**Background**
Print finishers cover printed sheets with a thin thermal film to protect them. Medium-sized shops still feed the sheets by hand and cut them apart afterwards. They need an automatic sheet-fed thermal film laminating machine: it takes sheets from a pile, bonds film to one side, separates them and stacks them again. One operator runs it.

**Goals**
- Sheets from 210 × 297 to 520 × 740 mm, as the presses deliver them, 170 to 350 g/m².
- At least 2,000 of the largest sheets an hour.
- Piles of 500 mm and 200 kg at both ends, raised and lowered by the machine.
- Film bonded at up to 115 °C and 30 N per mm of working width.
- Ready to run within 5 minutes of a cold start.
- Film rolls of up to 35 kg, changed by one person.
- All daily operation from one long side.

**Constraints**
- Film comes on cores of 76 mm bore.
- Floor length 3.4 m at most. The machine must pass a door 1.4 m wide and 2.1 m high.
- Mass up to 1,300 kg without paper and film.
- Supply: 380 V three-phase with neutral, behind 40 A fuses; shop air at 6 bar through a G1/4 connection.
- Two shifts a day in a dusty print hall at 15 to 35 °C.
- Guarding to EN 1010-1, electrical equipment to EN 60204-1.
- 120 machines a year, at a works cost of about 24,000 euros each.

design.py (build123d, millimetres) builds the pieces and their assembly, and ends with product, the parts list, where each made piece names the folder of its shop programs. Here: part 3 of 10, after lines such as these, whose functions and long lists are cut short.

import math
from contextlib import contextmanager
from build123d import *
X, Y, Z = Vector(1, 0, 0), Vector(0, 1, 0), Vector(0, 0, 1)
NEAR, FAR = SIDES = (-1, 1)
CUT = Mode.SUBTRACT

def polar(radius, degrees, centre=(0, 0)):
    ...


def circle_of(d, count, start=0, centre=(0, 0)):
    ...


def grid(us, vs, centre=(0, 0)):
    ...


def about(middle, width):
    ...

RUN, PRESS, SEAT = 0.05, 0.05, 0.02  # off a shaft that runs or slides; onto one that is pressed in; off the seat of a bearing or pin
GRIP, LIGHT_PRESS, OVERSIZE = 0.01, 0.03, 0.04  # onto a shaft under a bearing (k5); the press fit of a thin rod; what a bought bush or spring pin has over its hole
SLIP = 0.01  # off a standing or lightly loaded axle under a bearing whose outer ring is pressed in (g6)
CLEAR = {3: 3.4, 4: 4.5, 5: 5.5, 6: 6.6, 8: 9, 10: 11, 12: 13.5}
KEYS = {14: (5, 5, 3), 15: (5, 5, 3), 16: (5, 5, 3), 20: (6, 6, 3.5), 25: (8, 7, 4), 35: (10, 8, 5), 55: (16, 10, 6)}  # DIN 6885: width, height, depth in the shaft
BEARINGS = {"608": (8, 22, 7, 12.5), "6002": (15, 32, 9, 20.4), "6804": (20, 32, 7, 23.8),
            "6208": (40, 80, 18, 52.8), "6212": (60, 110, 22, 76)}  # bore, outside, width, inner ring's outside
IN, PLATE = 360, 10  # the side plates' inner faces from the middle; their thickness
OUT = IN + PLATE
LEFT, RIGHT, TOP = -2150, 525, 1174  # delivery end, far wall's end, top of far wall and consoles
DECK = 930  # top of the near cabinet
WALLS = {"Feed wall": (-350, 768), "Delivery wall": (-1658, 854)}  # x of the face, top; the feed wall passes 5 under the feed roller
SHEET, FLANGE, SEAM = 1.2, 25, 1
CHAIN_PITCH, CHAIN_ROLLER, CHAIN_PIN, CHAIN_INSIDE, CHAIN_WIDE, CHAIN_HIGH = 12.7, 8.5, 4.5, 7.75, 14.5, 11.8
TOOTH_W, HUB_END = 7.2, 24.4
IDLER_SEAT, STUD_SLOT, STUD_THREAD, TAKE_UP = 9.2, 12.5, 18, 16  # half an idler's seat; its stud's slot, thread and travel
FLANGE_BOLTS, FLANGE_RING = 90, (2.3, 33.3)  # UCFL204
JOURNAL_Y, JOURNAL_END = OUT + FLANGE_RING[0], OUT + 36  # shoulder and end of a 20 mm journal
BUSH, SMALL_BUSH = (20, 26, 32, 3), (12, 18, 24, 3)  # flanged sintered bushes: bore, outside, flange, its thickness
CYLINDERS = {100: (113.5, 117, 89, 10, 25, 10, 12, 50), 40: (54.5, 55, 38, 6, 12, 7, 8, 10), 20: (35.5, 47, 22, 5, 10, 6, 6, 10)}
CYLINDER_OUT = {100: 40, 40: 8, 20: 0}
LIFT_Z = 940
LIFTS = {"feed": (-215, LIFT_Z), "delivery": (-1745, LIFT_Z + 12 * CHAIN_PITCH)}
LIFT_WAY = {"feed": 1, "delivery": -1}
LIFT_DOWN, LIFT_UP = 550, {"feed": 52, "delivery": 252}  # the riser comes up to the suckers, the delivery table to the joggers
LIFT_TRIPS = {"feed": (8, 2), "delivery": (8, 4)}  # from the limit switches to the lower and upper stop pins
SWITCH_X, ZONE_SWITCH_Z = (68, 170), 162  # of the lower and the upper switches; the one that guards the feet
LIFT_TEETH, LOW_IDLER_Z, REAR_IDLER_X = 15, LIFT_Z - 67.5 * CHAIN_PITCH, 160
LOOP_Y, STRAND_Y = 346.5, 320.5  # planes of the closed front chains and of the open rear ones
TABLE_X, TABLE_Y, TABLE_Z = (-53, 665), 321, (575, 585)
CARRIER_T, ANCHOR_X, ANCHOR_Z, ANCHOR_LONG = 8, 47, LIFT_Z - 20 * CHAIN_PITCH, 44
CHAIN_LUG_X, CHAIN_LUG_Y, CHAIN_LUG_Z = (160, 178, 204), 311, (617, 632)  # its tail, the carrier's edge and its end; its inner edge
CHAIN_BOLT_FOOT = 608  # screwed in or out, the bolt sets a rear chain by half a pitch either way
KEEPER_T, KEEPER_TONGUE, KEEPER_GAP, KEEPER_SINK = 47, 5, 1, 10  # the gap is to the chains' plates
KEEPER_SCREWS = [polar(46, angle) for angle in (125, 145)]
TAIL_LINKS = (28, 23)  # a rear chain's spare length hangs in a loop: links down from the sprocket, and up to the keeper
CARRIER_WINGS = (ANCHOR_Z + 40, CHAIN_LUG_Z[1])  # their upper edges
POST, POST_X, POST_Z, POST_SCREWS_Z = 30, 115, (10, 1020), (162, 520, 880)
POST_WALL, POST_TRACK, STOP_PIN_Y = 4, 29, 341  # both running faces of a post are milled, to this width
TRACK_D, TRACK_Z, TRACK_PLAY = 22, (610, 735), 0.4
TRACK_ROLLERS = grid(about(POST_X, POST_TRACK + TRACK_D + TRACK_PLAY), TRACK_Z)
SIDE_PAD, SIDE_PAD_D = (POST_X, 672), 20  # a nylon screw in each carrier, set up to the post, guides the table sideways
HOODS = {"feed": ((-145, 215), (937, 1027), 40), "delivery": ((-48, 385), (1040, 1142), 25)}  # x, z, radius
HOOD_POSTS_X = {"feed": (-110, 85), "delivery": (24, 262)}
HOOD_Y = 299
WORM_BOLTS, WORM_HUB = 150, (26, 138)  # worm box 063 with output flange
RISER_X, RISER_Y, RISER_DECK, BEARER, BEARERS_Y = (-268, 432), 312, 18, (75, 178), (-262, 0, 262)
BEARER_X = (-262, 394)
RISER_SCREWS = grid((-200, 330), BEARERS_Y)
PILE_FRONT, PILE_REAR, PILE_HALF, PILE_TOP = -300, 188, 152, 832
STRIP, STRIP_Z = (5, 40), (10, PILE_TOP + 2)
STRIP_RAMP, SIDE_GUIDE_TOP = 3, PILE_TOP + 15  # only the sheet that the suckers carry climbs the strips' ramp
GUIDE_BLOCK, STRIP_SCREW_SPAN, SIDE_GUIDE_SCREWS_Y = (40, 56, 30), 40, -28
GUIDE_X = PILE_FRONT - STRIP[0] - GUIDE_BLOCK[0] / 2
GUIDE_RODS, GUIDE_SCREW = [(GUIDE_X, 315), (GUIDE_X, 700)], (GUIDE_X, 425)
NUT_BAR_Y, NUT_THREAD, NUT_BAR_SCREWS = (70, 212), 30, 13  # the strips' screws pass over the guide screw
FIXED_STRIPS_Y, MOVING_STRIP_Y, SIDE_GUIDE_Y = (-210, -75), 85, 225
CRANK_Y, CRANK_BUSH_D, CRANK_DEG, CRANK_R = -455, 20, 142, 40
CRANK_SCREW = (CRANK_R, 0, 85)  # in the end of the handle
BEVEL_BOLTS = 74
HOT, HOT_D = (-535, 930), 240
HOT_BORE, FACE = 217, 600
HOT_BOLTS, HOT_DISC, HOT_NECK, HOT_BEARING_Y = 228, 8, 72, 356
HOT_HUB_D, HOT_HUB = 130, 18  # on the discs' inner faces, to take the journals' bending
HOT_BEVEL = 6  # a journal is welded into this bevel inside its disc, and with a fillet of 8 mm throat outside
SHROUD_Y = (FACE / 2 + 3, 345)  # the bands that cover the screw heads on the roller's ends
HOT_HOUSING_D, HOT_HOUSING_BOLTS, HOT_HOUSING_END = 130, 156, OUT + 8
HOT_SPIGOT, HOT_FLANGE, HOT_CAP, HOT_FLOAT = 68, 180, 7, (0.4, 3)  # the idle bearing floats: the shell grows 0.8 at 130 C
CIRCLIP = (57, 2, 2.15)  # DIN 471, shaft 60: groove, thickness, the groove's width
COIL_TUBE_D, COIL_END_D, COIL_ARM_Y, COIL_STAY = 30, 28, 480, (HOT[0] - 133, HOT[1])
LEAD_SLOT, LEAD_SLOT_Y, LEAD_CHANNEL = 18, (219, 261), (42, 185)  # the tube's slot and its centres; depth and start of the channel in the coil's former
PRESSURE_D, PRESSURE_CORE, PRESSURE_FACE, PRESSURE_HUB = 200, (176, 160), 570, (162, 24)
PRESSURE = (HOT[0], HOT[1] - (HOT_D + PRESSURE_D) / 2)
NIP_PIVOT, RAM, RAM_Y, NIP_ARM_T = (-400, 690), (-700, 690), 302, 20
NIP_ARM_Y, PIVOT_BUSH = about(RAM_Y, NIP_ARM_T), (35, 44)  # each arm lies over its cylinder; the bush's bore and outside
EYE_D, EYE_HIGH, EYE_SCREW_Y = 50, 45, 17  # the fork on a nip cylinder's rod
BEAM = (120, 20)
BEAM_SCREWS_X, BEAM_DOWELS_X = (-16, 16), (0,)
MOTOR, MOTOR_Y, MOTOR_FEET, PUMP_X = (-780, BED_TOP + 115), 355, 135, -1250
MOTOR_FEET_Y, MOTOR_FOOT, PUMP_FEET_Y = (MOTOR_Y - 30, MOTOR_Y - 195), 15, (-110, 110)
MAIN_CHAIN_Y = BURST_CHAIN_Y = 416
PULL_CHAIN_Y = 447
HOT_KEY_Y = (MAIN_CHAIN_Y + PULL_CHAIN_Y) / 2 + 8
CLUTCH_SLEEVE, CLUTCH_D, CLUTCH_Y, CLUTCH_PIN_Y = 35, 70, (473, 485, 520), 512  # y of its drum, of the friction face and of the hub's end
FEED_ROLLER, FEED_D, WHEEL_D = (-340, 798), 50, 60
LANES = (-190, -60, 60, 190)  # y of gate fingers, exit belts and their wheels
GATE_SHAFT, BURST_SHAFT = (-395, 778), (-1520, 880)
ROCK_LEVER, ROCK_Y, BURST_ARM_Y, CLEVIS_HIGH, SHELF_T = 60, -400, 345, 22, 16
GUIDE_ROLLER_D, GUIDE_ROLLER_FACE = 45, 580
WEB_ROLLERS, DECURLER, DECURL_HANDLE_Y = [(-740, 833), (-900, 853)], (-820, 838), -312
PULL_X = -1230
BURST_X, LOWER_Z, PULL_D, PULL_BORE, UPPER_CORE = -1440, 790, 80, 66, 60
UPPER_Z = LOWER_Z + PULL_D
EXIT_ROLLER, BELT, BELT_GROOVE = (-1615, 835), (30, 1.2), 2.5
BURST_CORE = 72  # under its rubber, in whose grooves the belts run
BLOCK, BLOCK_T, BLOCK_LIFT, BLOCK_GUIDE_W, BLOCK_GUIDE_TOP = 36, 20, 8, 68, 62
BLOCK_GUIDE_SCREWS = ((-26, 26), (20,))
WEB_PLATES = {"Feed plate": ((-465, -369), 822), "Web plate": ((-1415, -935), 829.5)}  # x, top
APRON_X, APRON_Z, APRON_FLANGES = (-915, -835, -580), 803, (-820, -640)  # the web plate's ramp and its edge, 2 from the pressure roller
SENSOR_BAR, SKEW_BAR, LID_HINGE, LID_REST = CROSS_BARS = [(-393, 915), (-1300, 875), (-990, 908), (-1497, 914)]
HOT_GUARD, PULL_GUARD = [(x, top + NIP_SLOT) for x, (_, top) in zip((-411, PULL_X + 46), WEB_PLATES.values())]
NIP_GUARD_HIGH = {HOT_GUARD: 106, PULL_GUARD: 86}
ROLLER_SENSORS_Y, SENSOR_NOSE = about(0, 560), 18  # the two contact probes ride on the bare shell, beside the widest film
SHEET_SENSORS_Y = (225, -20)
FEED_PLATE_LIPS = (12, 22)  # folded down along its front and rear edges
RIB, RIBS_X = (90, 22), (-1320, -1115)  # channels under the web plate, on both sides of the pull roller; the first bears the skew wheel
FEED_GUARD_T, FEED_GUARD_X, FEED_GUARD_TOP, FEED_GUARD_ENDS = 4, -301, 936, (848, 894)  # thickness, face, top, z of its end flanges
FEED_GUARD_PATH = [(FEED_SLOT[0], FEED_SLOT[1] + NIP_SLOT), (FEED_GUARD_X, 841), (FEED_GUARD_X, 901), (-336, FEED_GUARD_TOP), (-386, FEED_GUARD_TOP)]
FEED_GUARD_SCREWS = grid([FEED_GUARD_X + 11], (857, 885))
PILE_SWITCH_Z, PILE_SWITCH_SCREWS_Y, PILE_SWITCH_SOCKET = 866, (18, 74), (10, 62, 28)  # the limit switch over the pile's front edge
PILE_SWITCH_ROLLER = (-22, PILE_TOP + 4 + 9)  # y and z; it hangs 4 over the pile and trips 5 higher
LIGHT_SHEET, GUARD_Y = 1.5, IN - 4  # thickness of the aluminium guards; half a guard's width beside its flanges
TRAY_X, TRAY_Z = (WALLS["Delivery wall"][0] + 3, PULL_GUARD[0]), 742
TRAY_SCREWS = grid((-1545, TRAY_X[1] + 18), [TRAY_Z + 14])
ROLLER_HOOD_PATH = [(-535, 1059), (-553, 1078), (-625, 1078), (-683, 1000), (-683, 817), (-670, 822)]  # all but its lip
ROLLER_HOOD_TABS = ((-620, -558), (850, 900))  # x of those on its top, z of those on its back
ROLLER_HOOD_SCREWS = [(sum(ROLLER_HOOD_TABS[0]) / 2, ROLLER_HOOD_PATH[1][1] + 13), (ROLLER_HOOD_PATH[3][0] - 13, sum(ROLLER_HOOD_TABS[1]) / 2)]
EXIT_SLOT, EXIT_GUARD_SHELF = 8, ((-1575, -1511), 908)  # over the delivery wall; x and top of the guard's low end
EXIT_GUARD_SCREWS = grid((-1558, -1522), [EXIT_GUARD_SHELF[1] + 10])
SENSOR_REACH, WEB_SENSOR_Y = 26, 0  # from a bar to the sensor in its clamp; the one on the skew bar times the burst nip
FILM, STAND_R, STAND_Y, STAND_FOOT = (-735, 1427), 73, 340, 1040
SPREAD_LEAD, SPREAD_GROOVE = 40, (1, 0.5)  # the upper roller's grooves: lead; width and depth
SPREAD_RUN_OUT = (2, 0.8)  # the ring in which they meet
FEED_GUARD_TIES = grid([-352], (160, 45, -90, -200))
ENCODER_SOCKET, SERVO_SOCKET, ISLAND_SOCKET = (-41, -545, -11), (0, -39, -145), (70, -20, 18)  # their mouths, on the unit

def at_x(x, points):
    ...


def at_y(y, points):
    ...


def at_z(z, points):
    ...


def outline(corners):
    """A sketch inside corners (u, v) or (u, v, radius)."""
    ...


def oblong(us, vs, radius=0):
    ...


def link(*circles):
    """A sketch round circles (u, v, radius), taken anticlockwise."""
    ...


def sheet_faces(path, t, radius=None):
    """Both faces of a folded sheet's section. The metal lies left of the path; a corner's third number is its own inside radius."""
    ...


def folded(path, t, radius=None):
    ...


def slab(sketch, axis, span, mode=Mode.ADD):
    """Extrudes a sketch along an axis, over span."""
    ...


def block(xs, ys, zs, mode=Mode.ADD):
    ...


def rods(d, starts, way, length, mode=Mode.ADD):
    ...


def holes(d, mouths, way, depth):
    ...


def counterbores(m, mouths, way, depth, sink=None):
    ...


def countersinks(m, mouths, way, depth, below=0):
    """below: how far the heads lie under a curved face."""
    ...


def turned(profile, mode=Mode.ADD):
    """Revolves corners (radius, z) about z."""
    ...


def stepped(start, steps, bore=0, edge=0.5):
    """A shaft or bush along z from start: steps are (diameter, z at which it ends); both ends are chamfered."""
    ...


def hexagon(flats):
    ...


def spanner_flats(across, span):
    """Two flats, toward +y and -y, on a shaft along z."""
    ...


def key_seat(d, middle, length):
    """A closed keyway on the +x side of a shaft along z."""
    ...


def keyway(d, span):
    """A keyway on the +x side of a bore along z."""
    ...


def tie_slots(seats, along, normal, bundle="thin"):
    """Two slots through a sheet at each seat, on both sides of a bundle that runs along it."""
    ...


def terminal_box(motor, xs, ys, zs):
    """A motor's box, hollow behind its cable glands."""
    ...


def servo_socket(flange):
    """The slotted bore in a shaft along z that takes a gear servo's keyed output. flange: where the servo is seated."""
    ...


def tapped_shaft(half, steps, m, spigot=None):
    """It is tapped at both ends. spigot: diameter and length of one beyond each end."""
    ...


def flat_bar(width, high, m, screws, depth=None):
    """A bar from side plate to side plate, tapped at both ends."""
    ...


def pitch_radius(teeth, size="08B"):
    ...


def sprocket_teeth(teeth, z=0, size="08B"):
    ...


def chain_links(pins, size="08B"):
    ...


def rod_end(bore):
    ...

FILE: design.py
def make_piston_rod(bore):
    rod, m, piston = CYLINDERS[bore][4], CYLINDERS[bore][6], 15 + CYLINDER_OUT[bore]
    with BuildPart() as part:
        stepped(piston, [(bore - 0.1, piston + 10), (rod, rod_end(bore))])
        holes(m, [(0, 0, rod_end(bore))], -Z, 2 * m)
    return part.part


def make_clamp_lever():
    """Its origin is the stud's tip."""
    with BuildPart() as lever:
        stepped(0, [(8, 28), (13, 34), (18.5, 54)], edge=1)
        slab(outline([(0, 42), (63, 60, 2), (63, 67, 2), (0, 53)]), "y", about(0, 11))
    return lever.part


def make_star_knob():
    with BuildPart() as knob:
        stepped(0, [(6, 16), (12, 23), (25, 32)], edge=0.8)
        holes(7, at_z(23, circle_of(28, 7)), Z, 9)
    return knob.part


def make_round_sensor():
    with BuildPart() as sensor:
        stepped(0, [(12, 36), (9, 45)])
    return sensor.part


def make_contact_sensor():
    """Its sprung tip slides on the heated shell"""
    drop = HOT[1] - SENSOR_BAR[1] + SENSOR_REACH
    tip = SENSOR_BAR[0] - SENSOR_NOSE - HOT[0] - math.sqrt((HOT_D / 2 + 4) ** 2 - drop ** 2)
    with BuildPart() as thermostat:
        turned([(0, -tip - 4), (4, -tip - 4, 3.95), (4, 0), (6, 0), (6, 36), (4.5, 36), (4.5, 45), (0, 45)])
    return thermostat.part


def make_collar(bore, d):
    with BuildPart() as collar:
        stepped(0, [(d, 12)], bore=bore)
        holes(6, [(0, 0, 6)], Y, d)
    return collar.part


def make_end_washer(d, m, thick):
    with BuildPart() as washer:
        stepped(0, [(d, thick)], bore=CLEAR[m], edge=0)
    return washer.part


# ---- Pile lifts


def lift_points(lift, points):
    return [(LIFTS[lift][0] + LIFT_WAY[lift] * x, z) for x, z in points]


def lift_switches(lift):
    """Near the floor the table sinks only while the lower one sees the carrier's front wing. The upper one sees the rear wing."""
    down, up = LIFT_TRIPS[lift]
    return lift_points(lift, zip(SWITCH_X, (CARRIER_WINGS[0] - LIFT_DOWN + down, CARRIER_WINGS[1] + LIFT_UP[lift] - up)))


def zone_switch(lift):
    """The carrier covers it from 160 over the floor to the stop pins. Its break output permits automatic lowering; covered or dead, lowering is hold-to-run."""
    return lift_points(lift, [(SWITCH_X[0], ZONE_SWITCH_Z)])


def stop_pin_heights(*lifts):
    reach = TRACK_D / 2 + 5
    return [TRACK_Z[0] - LIFT_DOWN - reach] + [TRACK_Z[1] + LIFT_UP[lift] + reach for lift in lifts]


def anchor_pins(z):
    return grid([pitch_radius(LIFT_TEETH)], about(z, 2 * CHAIN_PITCH))


def rear_chain_pins(lift):
    """Counted from the lift shaft: from the keeper round the loop of the tail, over the lift sprocket and the rear idler, and down to the chain bolt."""
    r, step, (down, up) = pitch_radius(LIFT_TEETH), 360 / LIFT_TEETH, TAIL_LINKS
    tail = [(-r, -(k + 0.5) * CHAIN_PITCH) for k in range(down)]
    pins = [(x - 2 * CHAIN_PITCH, z) for x, z in tail[-up:]] + [polar(CHAIN_PITCH, angle, (-r - CHAIN_PITCH, tail[-1][1])) for angle in (240, 300)] + tail[::-1]
    pins += [polar(r, 180 - (k + 0.5) * step) for k in range(4)]
    pins += [((k + 0.75) * CHAIN_PITCH, r) for k in range(int(REAR_IDLER_X / CHAIN_PITCH))]
    pins += [polar(r, rear_idler_gap() + k * step, (REAR_IDLER_X, 0)) for k in (3, 2, 1, 0)]
    links = int((LIFTS[lift][1] - CHAIN_LUG_Z[1]) / CHAIN_PITCH)
    return pins + [(REAR_IDLER_X + r, (rear_idler_gap() / step - k) * CHAIN_PITCH) for k in range(1, links)]


def rear_idler_gap():
    """The angle of the last roller that lies in the rear idler."""
    return (REAR_IDLER_X / CHAIN_PITCH) % 1 * 360 / LIFT_TEETH


def rear_lug():
    """Where the rear chain's connecting link is pinned to the chain bolt."""
    x, z = rear_chain_pins("feed")[-1]
    return x, LIFT_Z + z


def link_plates(pins):
    """Both sides of an open chain: an eye at each pin, and a waist between them."""
    waists = [Pos((a + b) / 2) * Rot(0, 0, math.degrees(math.atan2(b.Y - a.Y, b.X - a.X))) for a, b in [map(Vector, pair) for pair in zip(pins, pins[1:])]]
    with BuildSketch(mode=Mode.PRIVATE) as plates:
        with Locations(*pins):
            Circle(CHAIN_HIGH / 2)
        with Locations(*waists):
            Rectangle(CHAIN_PITCH, 0.75 * CHAIN_HIGH)
    for side in SIDES:
        slab(plates.sketch, "y", (side * CHAIN_INSIDE / 2, side * CHAIN_WIDE / 2))


def make_rear_chain():
    """It carries a rear corner of the table."""
    pins = rear_chain_pins("delivery")[:-math.ceil((LIFT_UP["delivery"] + CHAIN_HIGH) / CHAIN_PITCH) - 1]
    with BuildPart() as chain:
        link_plates(pins)
        rods(CHAIN_PIN, at_y(-CHAIN_INSIDE / 2, pins[:1]), Y, CHAIN_INSIDE)  # the connecting link's, through the keeper
        rods(CHAIN_ROLLER, at_y(-CHAIN_INSIDE / 2, pins[1:]), Y, CHAIN_INSIDE)
    return chain.part


def make_chain_bolt():
    """Its origin is the pin of the connecting link, which straddles its tongue; the taut chain keeps it from turning"""
    with BuildPart() as bolt:
        stepped(CHAIN_BOLT_FOOT - rear_lug()[1], [(8, -7)])
        slab(outline([(-6, -9), (6, -9), (6, 6, 5), (-6, 6, 5)]), "y", about(0, CHAIN_INSIDE - 0.25))
        link_plates([(0, 0), (0, CHAIN_PITCH)])
        rods(CHAIN_PIN, at_y(-CHAIN_WIDE / 2 - 1, [(0, 0), (0, CHAIN_PITCH)]), Y, CHAIN_WIDE + 2)
    return bolt.part

def make_chain_lug():
    """It laps the carrier's rear edge, and takes the chain bolt in the chain's plane. It is turned over for the other side."""
    (tail, edge, end), half = CHAIN_LUG_X, (CHAIN_LUG_Z[1] - CHAIN_LUG_Z[0]) / 2
    with BuildPart() as lug:
        slab(outline([(tail, CHAIN_LUG_Y), (end, CHAIN_LUG_Y, 3), (end, TABLE_Y + CARRIER_T, 3), (edge, TABLE_Y + CARRIER_T), (edge, TABLE_Y), (tail, TABLE_Y)]), "z", (-half, half))
        holes(8, [(rear_lug()[0], STRAND_Y, -half)], Z, 2 * half)
    return lug.part


def keeper_screws(lift):
    return lift_points(lift, [(x, LIFTS[lift][1] + z) for x, z in KEEPER_SCREWS])


def make_chain_keeper():
    """It keeps the chains in the lift sprocket, and a tongue holds the end of the rear one's tail. Both faces are alike, for either side plate"""
    r, (x, z), lane = pitch_radius(LIFT_TEETH) + CHAIN_HIGH / 2 + KEEPER_GAP, rear_chain_pins("feed")[0], IN - KEEPER_T / 2 - STRAND_Y
    with BuildPart() as keeper:
        slab(outline([(14, r, 4), (14, 46, 2), (-45, 46, 24), (-45, z - 7), (-r, z - 7, 4), (-r, r, r)]), "y", about(0, KEEPER_T))
        for side in SIDES:
            slab(outline([(-45, z - 7), (-45, z + 7), (x - 7, z + 7, 4), (x - 7, z - 7, 4)]), "y", about(side * lane, KEEPER_TONGUE))
            counterbores(6, at_y(side * KEEPER_T / 2, KEEPER_SCREWS), Y * -side, KEEPER_T, KEEPER_SINK)
        holes(CHAIN_PIN, at_y(-KEEPER_T / 2, [(x, z)]), Y, KEEPER_T)
    return keeper.part


def make_lift_chain(lift):
    """Its origin is the lift shaft. The anchor's two pins stand in for two of its own."""
    r, top = pitch_radius(LIFT_TEETH), LIFTS[lift][1]
    half = [Vector(*p) for p in circle_of(2 * r, LIFT_TEETH)[:LIFT_TEETH // 2 + 1]]
    half += [Vector(-r, -(k + 0.5) * CHAIN_PITCH) for k in range(int((top - LOW_IDLER_Z) / CHAIN_PITCH))]
    with BuildPart() as chain:
        chain_links(half + [Vector(0, LOW_IDLER_Z - top) - pin for pin in half])
        holes(CHAIN_PIN + RUN, at_y(-CHAIN_WIDE / 2, anchor_pins(ANCHOR_Z - top)), Y, CHAIN_WIDE)
    return chain.part


def make_pile_table():
    (front, rear), (low, high) = TABLE_X, TABLE_Z
    with BuildPart() as table:
        slab(outline([(front, low), (rear, low), (rear, low + 2), (rear - 28, high), (front, high)]), "y", about(0, 2 * TABLE_Y))
        for side in SIDES:
            slab(oblong(about(front, 66), about(side * TABLE_Y, 20), 3), "z", TABLE_Z, CUT)  # way for the rear chain's tail
        holes(12, [((front + rear) / 2, 0, low)], Z, high - low)  # for a lifting eye
    return table.part


def make_table_carrier():
    (front, rear), edge, foot = CARRIER_WINGS, CHAIN_LUG_X[1], TABLE_Z[1] + 10
    with BuildPart() as carrier:
        slab(outline([(35, TABLE_Z[0]), (205, TABLE_Z[0]), (205, foot, 2), (edge, foot, 5), (edge, rear), (160, rear, 10),
                      (160, 755, 12), (76, 755, 12), (76, front, 3), (35, front, 8)]), "y", about(0, CARRIER_T))
        holes(10, at_y(-4, TRACK_ROLLERS), Y, CARRIER_T)
        holes(SIDE_PAD_D, at_y(-4, [SIDE_PAD]), Y, CARRIER_T)
        holes(CLEAR[8], at_y(-4, grid([ANCHOR_X], about(ANCHOR_Z, 28))), Y, CARRIER_T)
    return carrier.part


def make_chain_anchor():
    """Its jaws are pinned to the front chain. They are notched round the rivet between the two pins, and end short of the next ones."""
    lane = LOOP_Y - TABLE_Y - CARRIER_T
    with BuildPart() as anchor:
        block((24, 56), about(0, ANCHOR_LONG), (0, 29))
        block((24, pitch_radius(LIFT_TEETH) + 4), about(0, 8), (0, 29), CUT)
        block((24, pitch_radius(LIFT_TEETH) + CHAIN_HIGH / 2 + 0.1), about(0, ANCHOR_LONG), about(lane, CHAIN_WIDE + 0.2), CUT)
        holes(8, at_z(0, grid([ANCHOR_X], about(0, 28))), Z, 29)
        holes(CHAIN_PIN, at_z(0, anchor_pins(0)), Z, 29)
    return anchor.part


def make_track_roller():
    with BuildPart() as roller:
        stepped(-CARRIER_T, [(10, 0), (17, 1.5), (TRACK_D, 13.5)])
    return roller.part


def make_lift_post():
    hollow = POST - 2 * POST_WALL
    with BuildPart() as post:
        slab(oblong(about(0, POST), (-POST, 0), 1.5 * POST_WALL), "z", POST_Z)
        slab(oblong(about(0, hollow), about(-POST / 2, hollow), POST_WALL / 2), "z", POST_Z, CUT)
        block(about(0, POST_TRACK), (-POST, 0), POST_Z, Mode.INTERSECT)
        counterbores(8, [(0, -POST, z) for z in POST_SCREWS_Z], Y, POST)
        holes(10 - SEAT, [(-POST / 2, STOP_PIN_Y - IN, z) for z in stop_pin_heights(*LIFTS)], X, POST)
    return post.part


def make_lift_shaft(d):
    seat, end = STRAND_Y - TOOTH_W / 2, OUT + WORM_HUB[1]
    with BuildPart() as shaft:
        stepped(-JOURNAL_END, [(20, -JOURNAL_Y), (25, -seat), (d, seat), (25, end)])
        for side in SIDES:
            key_seat(25, side * (LOOP_Y + STRAND_Y) / 2, 28)
        key_seat(25, OUT + sum(WORM_HUB) / 2, 80)
        holes(8, [(0, 0, end)], -Z, 22)
    return shaft.part


def make_lift_shaft_spacer():
    with BuildPart() as spacer:
        stepped(LOOP_Y + TOOTH_W / 2, [(34, OUT + WORM_HUB[0])], bore=26)
    return spacer.part


def make_lift_sprocket():
    span = (STRAND_Y - LOOP_Y - TOOTH_W / 2, TOOTH_W / 2)
    with BuildPart() as wheel:
        for z in (0, STRAND_Y - LOOP_Y):
            sprocket_teeth(LIFT_TEETH, z)
        rods(45, [(0, 0, 0)], -Z, LOOP_Y - STRAND_Y)
        holes(25, [(0, 0, 5)], -Z, 40)
        keyway(25, span)
        holes(6, [(0, 0, -13)], Y, 25)
    return wheel.part


def make_idler_sprocket(teeth=LIFT_TEETH, size="08B"):
    with BuildPart() as wheel:
        sprocket_teeth(teeth, size=size)
        stepped(-9, [(36, 9)])
        holes(16, [(0, 0, -9)], Z, 18)
    return wheel.part


def stud_tail(wall):
    return wall + STUD_THREAD - 3


def make_idler_stud(reach, foot=36, wall=PLATE):
    """Its tail goes through the wall, and takes a flange nut."""
    shoulder, end = about(reach, 2 * IDLER_SEAT)
    with BuildPart() as stud:
        stepped(-stud_tail(wall), [(12, 0), (foot, shoulder), (16 - RUN, end)], edge=1)
        spanner_flats(foot - 4, (max(0, shoulder - 12), shoulder))
        holes(8, [(0, 0, end)], -Z, 19)
    return stud.part


def make_lift_motor():
    """The worm stands upright beside the output, with the motor under it."""
    middle, worm = sum(WORM_HUB) / 2, 63
    with BuildPart() as case:
        slab(oblong(about(0, 142), about(0, 142), 18), "z", (0, 14))
        rods(100, [(0, 0, 0)], Z, 30)
        slab(oblong((-72, 102), about(0, 144), 25), "z", about(middle, 106))
        for d, start, length in ((70, 70, 25), (120, 90, 12), (138, 100, 170), (132, 270, 100)):
            rods(d, [(worm, start, middle)], Y, length)
        terminal_box("Lift motor", (worm, worm + 112), (115, 209), about(middle, 94))
        holes(40.1, [(0, 0, 0)], Z, 140)
        holes(10, at_z(0, circle_of(WORM_BOLTS, 4, 45)), Z, 14)
    return case.part


def make_lift_motor_hub():
    with BuildPart() as hub:
        stepped(WORM_HUB[0], [(40, WORM_HUB[1])], bore=25)
        keyway(25, WORM_HUB)
    return hub.part


def hood_posts(lift):
    return grid(HOOD_POSTS_X[lift], [HOODS[lift][1][1] - 7])


def hood_screws(lift):
    return lift_points(lift, hood_posts(lift))


def make_hood_post():
    length = IN - HOOD_Y - SHEET
    with BuildPart() as post:
        stepped(1 - PLATE, [(5, -2), (3.8, 0), (10, length)])
        spanner_flats(8, (length - 8, length))
        holes(5, [(0, 0, length)], -Z, 12.5)
    return post.part


def hood_path(lift):
    xs, zs, radius = HOODS[lift]
    return [(xs[1], zs[0]), (xs[1], zs[1], radius), (xs[0], zs[1], radius), (xs[0], zs[0])]


def make_hood_rim(lift):
    with BuildPart() as rim:
        slab(folded(hood_path(lift), SHEET), "y", about(0, IN - HOOD_Y))
    return rim.part


def make_hood_face(lift):
    with BuildPart() as face:
        slab(outline(sheet_faces(hood_path(lift), SHEET)[1]), "y", about(0, SHEET))
        slab(link((0, LIFTS[lift][1], 20), (0, LIFTS[lift][1] - 100, 20)), "y", about(0, SHEET), CUT)
        holes(CLEAR[5], at_y(-1, hood_posts(lift)), Y, 2)
    return face.part


def make_riser_bearer():
    with BuildPart() as bearer:
        block(BEARER_X, about(0, BEARER[0]), (0, BEARER[1]))
        holes(3, [(x, 0, BEARER[1]) for x, y in RISER_SCREWS if y == 0], -Z, 36)
    return bearer.part


def make_riser_deck():
    with BuildPart() as deck:
        slab(oblong(RISER_X, about(0, 2 * RISER_Y), 30), "z", (0, RISER_DECK))
        holes(5.5, at_z(0, RISER_SCREWS), Z, RISER_DECK)
        with Locations(*at_z(RISER_DECK, RISER_SCREWS)):
            Cone(2.5, 5, 2.5, align=(Align.CENTER, Align.CENTER, Align.MAX), mode=CUT)
    return deck.part


def make_wood_screw():
    with BuildPart() as screw:
        turned([(0, -50), (0.2, -50), (2.5, -44), (2.5, -2.5), (5, 0), (0, 0)])
    return screw.part


def make_paper_pile():
    with BuildPart() as pile:
        block((PILE_FRONT + 1, PILE_REAR), about(0, 2 * PILE_HALF), (TABLE_Z[1] + BEARER[1] + RISER_DECK, PILE_TOP))
    return pile.part


# ---- Pile guides and their crank


def strip_screws(y, moving=True):
    """(y, z) of a strip's screws: two into each block, one into the nut bar."""
    return grid([y], [z for _, rod in GUIDE_RODS for z in about(rod, STRIP_SCREW_SPAN)] + [GUIDE_SCREW[1] + NUT_BAR_SCREWS] * moving)


def make_guide_strip():
    foot, top = STRIP_Z
    with BuildPart() as strip:
        slab(outline([(-STRIP[0], foot), (0, foot), (0, top - STRIP_RAMP), (1 - STRIP[0], top), (-STRIP[0], top)]), "y", about(0, STRIP[1]))
        countersinks(5, at_x(0, strip_screws(0)), -X, STRIP[0])
    return strip.part


def make_side_guide():
    with BuildPart() as guide:
        slab(folded([(0, -45), (0, 0), (28, 0)], STRIP[0]), "z", (STRIP_Z[0], STRIP_Z[1] - STRIP_RAMP))
        slab(oblong((8, 28), (STRIP_Z[1] - 20, SIDE_GUIDE_TOP), 4), "y", (0, STRIP[0]))  # it guides the top sheet's edge
        countersinks(5, at_x(0, strip_screws(SIDE_GUIDE_SCREWS_Y)), -X, STRIP[0])
    return guide.part


def make_guide_block():
    deep, high, wide = GUIDE_BLOCK
    with BuildPart() as guide:
        Box(deep, high, wide)
        holes(20, [(0, 0, -wide / 2)], Z, wide)
        holes(6, [(0, 0, 0)], Y, high / 2)
        holes(5, at_x(deep / 2, grid(about(0, STRIP_SCREW_SPAN), [0])), -X, 17)
    return guide.part


def make_guide_nut_bar():
    deep, (start, end) = GUIDE_BLOCK[0], NUT_BAR_Y
    with BuildPart() as bar:
        block(about(0, deep), about(0, deep), NUT_BAR_Y)
        holes(16, [(0, 0, start)], Z, end - start)
        for z, way in ((start, Z), (end, -Z)):
            holes(18, [(0, 0, z)], way, (end - start - NUT_THREAD) / 2)
        holes(5, [(deep / 2, -NUT_BAR_SCREWS, z) for z in (MOVING_STRIP_Y, SIDE_GUIDE_Y + SIDE_GUIDE_SCREWS_Y)], -X, deep / 2)
    return bar.part


def make_guide_screw():
    with BuildPart() as screw:
        stepped(CRANK_Y + 20, [(14 - RUN, CRANK_Y + 50), (16, IN - 0.2), (SMALL_BUSH[0] - RUN, OUT + SMALL_BUSH[3])])
    return screw.part


def make_bevel_box():
    reach = -OUT - CRANK_Y
    with BuildPart() as case:
        Box(64, 64, 64)
        rods(46, [(0, 0, 0)], Y, reach)
        rods(90, [(0, reach, 0)], -Y, 8)
        holes(CLEAR[6], at_y(reach, circle_of(BEVEL_BOLTS, 4, 45)), -Y, 8)
        for way in (X, Y):
            holes(24.1, [(0, 0, 0)], way, 33)
        holes(34, [(0, 32, 0)], Y, reach)
        holes(12, [(0, 41, -30)], Z, 60)
    return case.part


def make_bevel_hub():
    with BuildPart() as hub:
        turned([(0, 7.7), (7, 7.7), (12, 12.7), (12, 48), (7, 48), (7, 20), (0, 20)])
        holes(6, [(0, 0, 41)], Y, 12)
    return hub.part


def make_crank_shaft():
    with BuildPart() as shaft:
        stepped(GUIDE_X + 20, [(14 - RUN, 54)])
    return shaft.part


def make_crank_bush():
    with BuildPart() as bush:
        turned([(7.05, -8), (9.4, -8), (10.5, -SHEET), (9.95, -SHEET), (9.95, 0), (12, 0), (12, 1.5), (7.05, 1.5)])
    return bush.part


def make_crank():
    with BuildPart() as crank:
        stepped(0, [(34, 26)], edge=2)
        slab(link((CRANK_R, 0, 13), (-62, 0, 17)), "z", (16, 30))
        with Locations((CRANK_R, 0, 30)):
            Cone(11, 13, 62, align=(Align.CENTER, Align.CENTER, Align.MIN))
        holes(14, [(0, 0, 0)], Z, 24)
        holes(15, [CRANK_SCREW], Z, 8)
        holes(8, [CRANK_SCREW], -Z, 20)
        holes(6, [(0, 0, 10)], Y, 17)
    return crank.part


# ---- Heated roller, nip and main drive


def make_heated_shell():
    with BuildPart() as shell:
        stepped(-FACE / 2, [(HOT_D, FACE / 2)], bore=HOT_BORE - 2)
        for side in SIDES:
            holes(HOT_BORE, [(0, 0, side * FACE / 2)], Z * -side, 10)
            holes(6, at_z(side * FACE / 2, circle_of(HOT_BOLTS, 8)), Z * -side, 21)
    return shell.part


def make_heated_roller_disc():
    """Welded to its journal, then turned and ground with it. Both are pressed into the shell, which is then ground on the bearing seats to 0.02 of runout."""
    with BuildPart() as disc:
        stepped(-HOT_HUB, [(HOT_HUB_D, -7), (HOT_BORE + LIGHT_PRESS, 0), (HOT_D - 1, HOT_DISC)], bore=HOT_SPIGOT)
        turned([(0, -HOT_HUB), (HOT_SPIGOT / 2 + HOT_BEVEL, -HOT_HUB), (0, HOT_SPIGOT / 2 + HOT_BEVEL - HOT_HUB)], CUT)
        holes(6, at_z(0, circle_of(HOT_BOLTS, 2, 22.5)), Z, HOT_DISC)  # for jacking screws
        holes(CLEAR[6], at_z(0, circle_of(HOT_BOLTS, 8)), Z, HOT_DISC)
    return disc.part


def make_roller_shroud():
    return make_tube(HOT_D - 1 + 2 * SHEET, HOT_D - 1, SHROUD_Y[1] - SHROUD_Y[0], sum(SHROUD_Y) / 2, edge=0)


def hot_bearing_span(side):
    start = HOT_BEARING_Y + HOT_FLOAT[0] * (side == NEAR)
    return start, start + BEARINGS["6212"][2]


def make_journal(side):
    shoulder, clip = hot_bearing_span(side)
    with BuildPart() as journal:
        steps = [(HOT_SPIGOT - RUN, FACE / 2 + HOT_DISC), (HOT_NECK, shoulder), (60 + GRIP, clip),  # shaft seat 6212
                 (CIRCLIP[0], clip + CIRCLIP[2]), (60 - RUN, clip + 12)]
        stepped(FACE / 2 - HOT_HUB, steps + [(55, PULL_CHAIN_Y + 27)] * (side == FAR), bore=COIL_TUBE_D + 4, edge=1)
        if side == FAR:
            key_seat(55, HOT_KEY_Y, 63)
    return journal.part


def make_heated_roller_housing():
    with BuildPart() as housing:
        stepped(HOT_BEARING_Y - 5, [(HOT_HOUSING_D - RUN, OUT), (HOT_FLANGE, HOT_HOUSING_END)], bore=100)
        holes(110, [(0, 0, HOT_BEARING_Y)], Z, 30)  # housing seat 6212
        holes(CLEAR[10], at_z(OUT, circle_of(HOT_HOUSING_BOLTS, 4, 45)), Z, 20)
    return housing.part


def make_bearing_cap():
    """Its flat side holds the drive end's bearing. Turned over, it lets the idle end's float on a wave spring."""
    with BuildPart() as cap:
        stepped(0, [(HOT_FLANGE, HOT_CAP)], bore=100, edge=0)
        holes(110.2, [(0, 0, HOT_CAP)], -Z, HOT_FLOAT[1])
        holes(CLEAR[10], at_z(0, circle_of(HOT_HOUSING_BOLTS, 4, 45)), Z, HOT_CAP)
    return cap.part


def make_wave_spring():
    with BuildPart() as spring:
        stepped(0, [(110, HOT_FLOAT[1] - HOT_FLOAT[0])], bore=100, edge=0)
    return spring.part


def make_coil_tube():
    with BuildPart() as tube:
        stepped(-COIL_ARM_Y - 16, [(COIL_END_D - RUN, -COIL_ARM_Y), (COIL_TUBE_D, COIL_ARM_Y), (COIL_END_D - RUN, COIL_ARM_Y + 16)], bore=COIL_TUBE_D - 10)
        for side in SIDES:
            block(about(0, 20), (COIL_END_D / 2 - 1, COIL_END_D), about(side * (COIL_ARM_Y + 6), 8), CUT)  # flat for the set screw
        slab(link(*[(0, y, LEAD_SLOT / 2) for y in LEAD_SLOT_Y]), "x", (0, COIL_TUBE_D), CUT)  # the leads, in glass sleeves, pass clear of its edges
    return tube.part


def make_induction_coil():
    with BuildPart() as coil:
        stepped(-280, [(50, -260), (196, -252), (186, 252), (196, 260), (50, 280)], bore=COIL_TUBE_D + 0.1)
        holes(6, [(0, 0, 270)], Y, 30)
        block((0, LEAD_CHANNEL[0]), about(0, LEAD_SLOT), (LEAD_CHANNEL[1], 280), CUT)  # open at the end, so that the leads are fed in once the coil is on
    return coil.part


def make_coil_arm():
    reach = COIL_STAY[0] - HOT[0]
    with BuildPart() as arm:
        slab(link((0, 0, 25), (reach, 0, 14)), "z", (0, 12))
        holes(COIL_END_D, [(0, 0, 0)], Z, 12)
        holes(CLEAR[10], [(reach, 0, 0)], Z, 12)
        holes(6, [(0, 0, 6)], Y, 30)
    return arm.part


def make_tube(d, bore, length, middle=0, edge=0.5):
    with BuildPart() as tube:
        stepped(middle - length / 2, [(d, middle + length / 2)], bore, edge)
    return tube.part


def make_pressure_core():
    with BuildPart() as core:
        stepped(-PRESSURE_FACE / 2, [(PRESSURE_CORE[0], PRESSURE_FACE / 2)], bore=PRESSURE_CORE[1], edge=0)
        for side in SIDES:
            holes(PRESSURE_HUB[0], [(0, 0, side * PRESSURE_FACE / 2)], Z * -side, PRESSURE_HUB[1])
    return core.part


def make_pressure_hub():
    with BuildPart() as hub:
        stepped(-PRESSURE_HUB[1], [(PRESSURE_HUB[0] + 0.09, 0)], bore=70, edge=1)
        holes(80 - SEAT, [(0, 0, 0)], -Z, 18)  # housing seat 6208
    return hub.part


def make_pressure_axle():
    shoulder, end = PRESSURE_FACE / 2 - 18, NIP_ARM_Y[1] - 1
    with BuildPart() as axle:
        stepped(-end, [(40 - RUN, -PRESSURE_FACE / 2), (40 - SLIP, -shoulder), (48, shoulder), (40 - SLIP, PRESSURE_FACE / 2), (40 - RUN, end)], edge=1)  # shaft seats 6208
        for side in SIDES:
            holes(12, [(0, 0, side * end)], Z * -side, 30)
    return axle.part


def make_nip_arm():
    roller, ram = [(p[0] - NIP_PIVOT[0], p[1] - NIP_PIVOT[1]) for p in (PRESSURE, RAM)]
    ys = about(0, NIP_ARM_T)
    with BuildPart() as arm:
        slab(link((0, 0, 32), (*roller, 42), (*ram, 28)), "y", ys)
        holes(PIVOT_BUSH[1], [(0, ys[0], 0)], Y, NIP_ARM_T)
        holes(40, at_y(ys[0], [roller]), Y, NIP_ARM_T)
        slab(link((ram[0] + 1, ram[1], 10.05), (ram[0] - 5, ram[1], 10.05)), "y", ys, CUT)
    return arm.part


def make_nip_pivot():
    shoulder, end = NIP_ARM_Y[0] - 0.2, OUT - 1
    with BuildPart() as shaft:
        stepped(-end, [(25 - RUN, -IN), (PIVOT_BUSH[0] - RUN, -shoulder), (40, shoulder), (PIVOT_BUSH[0] - RUN, IN), (25 - RUN, end)], edge=1)
        for side in SIDES:
            holes(12, [(0, 0, side * end)], Z * -side, 30)
    return shaft.part


def make_ram_eye():
    """A fork round the nip arm."""
    top = EYE_HIGH + 22
    with BuildPart() as eye:
        stepped(-18, [(12, -3.5), (9.4, 0), (EYE_D, top)], edge=1)
        block(about(0, 2 * EYE_D), about(0, NIP_ARM_T + 1), (EYE_HIGH - 32, top), CUT)
        holes(20, [(0, -EYE_D / 2, EYE_HIGH)], Y, EYE_D)
        holes(6, [(0, EYE_SCREW_Y, EYE_HIGH)], Z, top - EYE_HIGH)
    return eye.part


def make_pin(d, length):
    with BuildPart() as pin:
        stepped(-length / 2, [(d, length / 2)])
    return pin.part


def make_main_motor():
    with BuildPart() as motor:
        block(about(0, 190), (-212, -13), (-115, MOTOR_FOOT - 115))
        slab(outline([(-52, -95), (52, -95), (52, 72, 45), (-52, 72, 45)]), "y", (-225, 0))
        for d, start, length in ((160, -215, 20), (179, -235, 200), (170, -435, 90), (58, -525, 40)):  # the last is the encoder
            rods(d, [(0, start, -11)], -Y, length)
        terminal_box("Main motor", about(0, 105), (-365, -260), (60, 132))
        rods(12, [ENCODER_SOCKET], X, 14)  # M12 socket
        holes(13.5, at_z(-115, grid(about(0, MOTOR_FEET), MOTOR_FEET_Y, (0, -MOTOR_Y))), Z, MOTOR_FOOT)
        holes(35.1, [(0, 0, 0)], -Y, 33)
    return motor.part


def make_cylinder_beam():
    bolts = about(0, CYLINDERS[100][2])
    with BuildPart() as beam:
        flat_bar(*BEAM, 10, grid(BEAM_SCREWS_X, [0]))
        for side in SIDES:
            holes(8 - SEAT, at_y(side * IN, grid(BEAM_DOWELS_X, [0])), Y * -side, 16)
            counterbores(10, at_z(-BEAM[1] / 2, [(u, side * RAM_Y + u) for u in bolts]), Z, BEAM[1])
    return beam.part


# ---- Feed, decurler and separator


def make_feed_roller():
    with BuildPart() as roller:
        stepped(-JOURNAL_END, [(20, -JOURNAL_Y), (28, -FACE / 2), (FEED_D, FACE / 2), (28, OUT - 9)])
        servo_socket(OUT)
    return roller.part


def web_plate_screws(name):
    (left, right), top = WEB_PLATES[name]
    return grid((left + 20, right - 30), [top - 14]) + [(APRON_FLANGES[0] + 20, APRON_Z - 14)] * (name == "Web plate")


def web_channel(span, top):
    slab(folded([(IN, top - 22), (IN, top), (-IN, top), (-IN, top - 22)], SHEET), "x", span)


def make_web_plate(name):
    """The web plate's apron strips a new web off the pressure roller, and leads it out from under the hood."""
    span, top = WEB_PLATES[name]
    with BuildPart() as plate:
        if name == "Feed plate":
            (left, right), (front, rear) = span, FEED_PLATE_LIPS
            web_channel((left + 4, right - 4), top)
            slab(folded([(right, top - rear), (right, top), (left, top), (left, top - front)], SHEET), "y", about(0, 2 * GUARD_Y))
            with Locations(*at_z(top, grid([GATE_SHAFT[0] - 49], LANES))):
                Box(26, 9, 6, mode=CUT)
        else:
            web_channel(span, top)
            slab(oblong(about(PULL_X, 32), about(0, FACE + 8), 2), "z", (top - SHEET, top), CUT)  # the pull roller's crown stands in it
            holes(16, [(SKEW_BAR[0] - SENSOR_REACH, WEB_SENSOR_Y, top)], -Z, SHEET)
            slab(folded([*zip(APRON_X[::-1], (APRON_Z, APRON_Z, top)), (span[1], top)], SHEET), "y", about(0, 2 * GUARD_Y))
            web_channel(APRON_FLANGES, APRON_Z)
        holes(CLEAR[5], at_y(-IN, web_plate_screws(name)), Y, 2 * IN)
    return plate.part


def make_web_plate_rib():
    half, deep = RIB[0] / 2, RIB[1]
    with BuildPart() as rib:
        slab(folded([(half, -deep), (half, 0), (-half, 0), (-half, -deep)], SHEET), "y", about(0, 2 * GUARD_Y))
        holes(16, [(SKEW_BAR[0] - SENSOR_REACH - RIBS_X[0], WEB_SENSOR_Y, 0)], -Z, SHEET)
    return rib.part


def nip_guard_screws(corner):
    return grid([13], (16, 52), corner)


def make_nip_guard(corner):
    """A channel, whose lip leads the sheets in. At the heated roller its top stands square to the shell, 4 off it, and roofs the sensor bar."""
    high = NIP_GUARD_HIGH[corner]
    with BuildPart() as guard:
        slab(folded([(22, high), (0, high), (0, 0), polar(15, 15)], SHEET), "y", about(0, 2 * GUARD_Y))
        slab(folded([(22, IN), (0, IN), (0, -IN), (22, -IN)], SHEET), "z", (6, 68))  # the flanges stop under the sensor bar
        holes(CLEAR[5], at_y(-IN, nip_guard_screws((0, 0))), Y, 2 * IN)
        if corner == HOT_GUARD:
            holes(14, at_x(0, grid(ROLLER_SENSORS_Y, [SENSOR_BAR[1] - SENSOR_REACH - corner[1]])), X, SHEET)
    return guard.part


def make_feed_guard():
    """A clear hood over the feed wheels, from the slot above the feed wall to the nip guard's top"""
    back, t = FEED_GUARD_X - FEED_GUARD_T, FEED_GUARD_T
    with BuildPart() as guard:
        slab(folded(FEED_GUARD_PATH, t), "y", about(0, 2 * (IN - BLOCK_T - SEAM)))
        slab(folded([(back + FLANGE, IN), (back, IN), (back, -IN), (back + FLANGE, -IN)], t), "z", FEED_GUARD_ENDS)
        holes(CLEAR[5], at_y(-IN, FEED_GUARD_SCREWS), Y, 2 * IN)
        holes(CLEAR[5], at_x(back, grid(PILE_SWITCH_SCREWS_Y, [PILE_SWITCH_Z])), X, t)
        holes(14, at_z(FEED_GUARD_TOP, grid([SENSOR_BAR[0] + SENSOR_REACH], SHEET_SENSORS_Y)), -Z, t)
        holes(18, at_z(FEED_GUARD_TOP, grid([44], ROLLER_SENSORS_Y, (SENSOR_BAR[0], 0))), -Z, t)  # for the roller probes' leads
        tie_slots(at_z(FEED_GUARD_TOP - t / 2, FEED_GUARD_TIES), Y, Z)
    return guard.part


def make_pile_switch():
    """It lies on the feed guard's face; its origin is under the lever's shaft."""
    roller = (PILE_SWITCH_ROLLER[0], PILE_SWITCH_ROLLER[1] - PILE_SWITCH_Z)
    with BuildPart() as switch:
        slab(oblong((12, 80), about(0, 28), 3), "x", (0, 25))
        slab(oblong(about(0, 24), about(0, 22), 2), "x", (2, 25))
        rods(6, [(25, 0, 0)], X, 1)
        rods(12, [PILE_SWITCH_SOCKET], -Z, 16)  # M12 socket
        slab(link((0, 0, 7), (*roller, 5)), "x", (26, 30))
        rods(18, at_x(30, [roller]), X, 7)
        holes(5, at_x(0, grid(PILE_SWITCH_SCREWS_Y, [0])), X, 8)
    return switch.part

def make_roller_hood():
    """It covers the heated roller's top and back. Its foot leads the web out through a slot."""
    top, back, (xs, zs) = ROLLER_HOOD_PATH[1][1] - LIGHT_SHEET, ROLLER_HOOD_PATH[3][0] + LIGHT_SHEET, ROLLER_HOOD_TABS
    with BuildPart() as hood:
        slab(folded(ROLLER_HOOD_PATH, LIGHT_SHEET), "y", about(0, 2 * GUARD_Y))
        slab(folded([(-IN, top + FLANGE), (-IN, top), (IN, top), (IN, top + FLANGE)], LIGHT_SHEET), "x", xs)
        slab(folded([(back - FLANGE, -IN), (back, -IN), (back, IN), (back - FLANGE, IN)], LIGHT_SHEET), "z", zs)
        block((back - FLANGE, xs[0]), (STAND_Y - 2, IN), (0, TOP), CUT)  # it lifts out past the unwind stand
        holes(CLEAR[5], at_y(-IN, ROLLER_HOOD_SCREWS), Y, 2 * IN)
    return hood.part


def make_scrap_tray():
    """It shuts the separator's rollers and belts in from below, and keeps torn paper off the pump"""
    (left, right), top = TRAY_X, WEB_PLATES["Web plate"][1] - 3
    with BuildPart() as tray:
        slab(folded([(-IN, TRAY_Z + FLANGE), (-IN, TRAY_Z), (IN, TRAY_Z), (IN, TRAY_Z + FLANGE)], LIGHT_SHEET), "x", (left + FLANGE, right + 30))
        block((right - 6, right + 30), (-IN, IN), (TRAY_Z, TRAY_Z + 5), CUT)
        slab(folded([(left, TRAY_Z), (right, TRAY_Z), (right, top)], LIGHT_SHEET), "y", about(0, 2 * GUARD_Y))
        holes(CLEAR[5], at_y(-IN, TRAY_SCREWS), Y, 2 * IN)
    return tray.part


def make_exit_guard():
    """It covers belts and wheels from the lid to the delivery wall. Its lip leads the sheets out through the slot"""
    (wall_x, wall_top), ((step, end), shelf) = WALLS["Delivery wall"], EXIT_GUARD_SHELF
    slot, wide = wall_top + EXIT_SLOT, 2 * (IN - BLOCK_T - SEAM)  # it passes between the block guides
    with BuildPart() as guard:
        slab(folded([(end, shelf), (step, shelf), (step - (DECK - shelf), DECK), (wall_x, DECK), (wall_x, slot), polar(12, 15, (wall_x, slot))], SHEET), "y", about(0, wide))
        slab(folded([(-IN, DECK - 3), (-IN, shelf - SHEET), (IN, shelf - SHEET), (IN, DECK - 3)], SHEET), "x", (step + 4, end))
        block((wall_x, wall_x + SHEET), about(0, 2 * GUARD_Y), (slot + 3, DECK - 3))  # wings, out to the side plates
        holes(CLEAR[5], at_y(-IN, EXIT_GUARD_SCREWS), Y, 2 * IN)
    return guard.part


def make_rock_shaft():
    with BuildPart() as shaft:
        stepped(-JOURNAL_END, [(20 - RUN, 0.3 - IN), (25 - RUN, IN - 0.3), (20 - RUN, OUT + BUSH[3])])
        holes(6, [(0, -15, y) for y in (ROCK_Y, -BURST_ARM_Y, BURST_ARM_Y)], Y, 30)
    return shaft.part


def make_gate_finger():
    with BuildPart() as finger:
        slab(link((0, 0, 18), (-50, 28, 5)), "y", about(0, 6))
        block((-53, -47), about(0, 6), (28, 48))  # 5.5 over the feed plate when shut, 2.7 under it when open
        holes(25, [(0, -3, 0)], Y, 6)
    return finger.part


def make_rock_lever():
    with BuildPart() as lever:
        slab(link((0, 0, 16), (-ROCK_LEVER, 0, 10)), "y", about(0, 12))
        holes(20, [(0, -6, 0)], Y, 12)
        holes(6 - SEAT, [(0, 0, -20)], Z, 40)
        slab(link((1 - ROCK_LEVER, 0, 4.05), (-2 - ROCK_LEVER, 0, 4.05)), "y", about(0, 12), CUT)
    return lever.part


def make_clevis():
    with BuildPart() as fork:
        stepped(-12, [(8, -2.5), (6.2, 0), (25, CLEVIS_HIGH + 10)])
        block(about(0, 30), about(0, 12.4), (7, 40), CUT)
        holes(8 - SEAT, [(0, -15, CLEVIS_HIGH)], Y, 30)
    return fork.part


def rocker_seat(shaft):
    """Where the cylinder of a rock shaft stands."""
    return shaft[0] - ROCK_LEVER, ROCK_Y, shaft[1] - CLEVIS_HIGH - rod_end(40)


def rocker_shelf_screws(shaft):
    x, _, z = rocker_seat(shaft)
    return grid(about(x, 14), [z - SHELF_T / 2])


def rocker_screws():
    bolts = about(0, CYLINDERS[40][2])
    return list(zip(bolts, bolts))


def make_cylinder_shelf():
    with BuildPart() as shelf:
        block(about(0, 56), (-28, -OUT - ROCK_Y), (-SHELF_T, 0))
        holes(CLEAR[6], at_z(0, rocker_screws()), -Z, SHELF_T)
        holes(6, at_y(-OUT - ROCK_Y, grid(about(0, 14), [-SHELF_T / 2])), -Y, 18)
    return shelf.part


def make_roller_axle(half, shift=0, spigot=None):
    """A guide roller's bearings slide onto it as far as its shoulders."""
    shoulder = GUIDE_ROLLER_FACE / 2 - BEARINGS["6804"][2] - RUN
    with BuildPart() as axle:
        tapped_shaft(half, [(20 - SLIP, shift - shoulder), (22, shift + shoulder), (20 - SLIP, half)], 8, spigot)  # shaft seats 6804
    return axle.part


def make_guide_roller():
    with BuildPart() as roller:
        stepped(-GUIDE_ROLLER_FACE / 2, [(GUIDE_ROLLER_D, GUIDE_ROLLER_FACE / 2)], bore=29)
        for side in SIDES:
            holes(32 - SEAT, [(0, 0, side * GUIDE_ROLLER_FACE / 2)], Z * -side, 7)  # seat of a 6804
    return roller.part


def make_spreader_roller():
    """A right-hand and a left-hand groove wind outward from its middle, and smooth the film."""
    r, (width, depth) = GUIDE_ROLLER_D / 2, SPREAD_GROOVE
    with BuildPart() as turn:
        with BuildLine():
            Helix(SPREAD_LEAD, SPREAD_LEAD, r)
        with BuildSketch(Plane.XZ), Locations((r, 0)):
            Rectangle(2 * depth, width)
        sweep(is_frenet=True)
    plain, hands = make_guide_roller(), (turn.part.mirror(Plane.XY), turn.part)
    with BuildPart() as roller:
        add(plain)
        turned([(r + out * SPREAD_RUN_OUT[1], end * SPREAD_RUN_OUT[0] / 2) for out, end in ((-1, -1), (1, -1), (1, 1), (-1, 1))], CUT)
        for side, groove in zip(SIDES, hands):
            for k in range(math.ceil(GUIDE_ROLLER_FACE / 2 / SPREAD_LEAD)):
                add(Pos(0, 0, side * k * SPREAD_LEAD) * groove, mode=CUT)
    return roller.part


def make_decurl_bar():
    with BuildPart() as bar:
        stepped(-OUT - BUSH[3], [(20 - RUN, 0.3 - IN), (25 - RUN, DECURL_HANDLE_Y - 14), (40, FACE / 2), (25, IN - 0.3), (20 - RUN, OUT + BUSH[3])])
        for side in SIDES:
            slab(outline([(side * 1, -20.5), (side * 22, 0.5), (side * 22, -20.5)]), "z", about(0, GUIDE_ROLLER_FACE), CUT)  # flanks of the edge
        holes(8, [(0, -20, DECURL_HANDLE_Y)], Y, 16)
    return bar.part


def make_decurl_handle():
    with BuildPart() as handle:
        stepped(-12, [(8, 0), (10, 85)])
        with Locations((0, 0, 90)):
            Sphere(12.5)
    return handle.part


def make_decurl_clamp():
    with BuildPart() as clamp:
        block(about(0, 60), (0, 25), (-22, 30))
        holes(25, [(0, 0, 0)], Y, 25)
        holes(8, [(0, 14, 0)], Z, 30)
        holes(6, at_y(0, grid(about(0, 44), [0])), Y, 18)
    return clamp.part


def make_lower_roller(d):
    with BuildPart() as roller:
        stepped(-FACE / 2, [(d, FACE / 2)], bore=PULL_BORE - 3)
        for side in SIDES:
            holes(PULL_BORE, [(0, 0, side * FACE / 2)], Z * -side, 30)
    return roller.part


def make_burst_roller_cover():
    grooves = [step for y in LANES for step in zip((PULL_D, PULL_D - 2 * BELT_GROOVE), about(y, BELT[0] + 4))]
    with BuildPart() as cover:
        stepped(-FACE / 2, [*grooves, (PULL_D, FACE / 2)], bore=BURST_CORE, edge=0)
    return cover.part


def stub_steps(end):
    stepped(FACE / 2 - 30, [(PULL_BORE + PRESS, FACE / 2), (25, JOURNAL_Y), (20, end)])


def make_stub(side):
    with BuildPart() as stub:
        stub_steps(JOURNAL_END if side == NEAR else BURST_CHAIN_Y + 27)
        if side == FAR:
            key_seat(20, BURST_CHAIN_Y + 10, 25)
    return stub.part


def make_clutch_stub():
    with BuildPart() as stub:
        stub_steps(CLUTCH_Y[2])
        holes(6 - SEAT, [(0, -10, CLUTCH_PIN_Y)], Y, 20)
    return stub.part


def make_slip_clutch():
    """Its keyed sleeve runs on the stub and carries both sprockets, so only the pull roller is driven through the linings.

    The nut on its disc springs sets the web's tension: 5 N m for 125 N."""
    (drum, face, end), (width, height, depth) = CLUTCH_Y, KEYS[CLUTCH_SLEEVE]
    with BuildPart() as clutch:
        stepped(OUT + FLANGE_RING[1] + 0.1, [(CLUTCH_SLEEVE, drum), (CLUTCH_D, face), (CLUTCH_D - 4, face + 5), (56, face + 11), (32, end)])
        slab(hexagon(46), "z", (face + 11, face + 20))
        block((0, CLUTCH_SLEEVE / 2 + height - depth), about(0, width), about(HOT_KEY_Y, 56))
        holes(20, [(0, 0, OUT)], Z, end - OUT)
        holes(6, [(0, -16, CLUTCH_PIN_Y)], Y, 32)
    return clutch.part


def make_upper_roller_core():
    with BuildPart() as core:
        stepped(-FACE / 2, [(UPPER_CORE, FACE / 2)], bore=29, edge=0)
        for side in SIDES:
            holes(32 - SEAT, [(0, 0, side * FACE / 2)], Z * -side, 7)  # housing seat 6804
    return core.part


def make_axle(end_d, shoulder, d=25 - RUN):
    with BuildPart() as axle:
        stepped(1 - IN, [(end_d, -shoulder), (d, shoulder), (end_d, IN - 1)])
    return axle.part


def make_burst_arm():
    roller = (BURST_X - BURST_SHAFT[0], UPPER_Z - BURST_SHAFT[1])
    with BuildPart() as arm:
        slab(link((0, 0, 20), (*roller, 16)), "y", about(0, 15))
        holes(25, [(0, -10, 0)], Y, 20)
        holes(20 - SEAT, at_y(-10, [roller]), Y, 20)
        holes(6 - SEAT, [(0, 0, -25)], Z, 50)
    return arm.part


def make_block_guide():
    with BuildPart() as guide:
        slab(oblong(about(0, BLOCK_GUIDE_W), (-22, BLOCK_GUIDE_TOP), 4), "y", about(0, BLOCK_T))
        slab(oblong(about(0, BLOCK), (-30, BLOCK / 2 + BLOCK_LIFT), 4.5), "y", about(0, BLOCK_T), CUT)
        slab(oblong(about(0, 18), (0, 44), 4.5), "y", about(0, BLOCK_T), CUT)
        holes(12, [(0, 0, 40)], Z, 30)
        holes(6, at_y(-BLOCK_T / 2, grid(*BLOCK_GUIDE_SCREWS)), Y, BLOCK_T)
    return guide.part
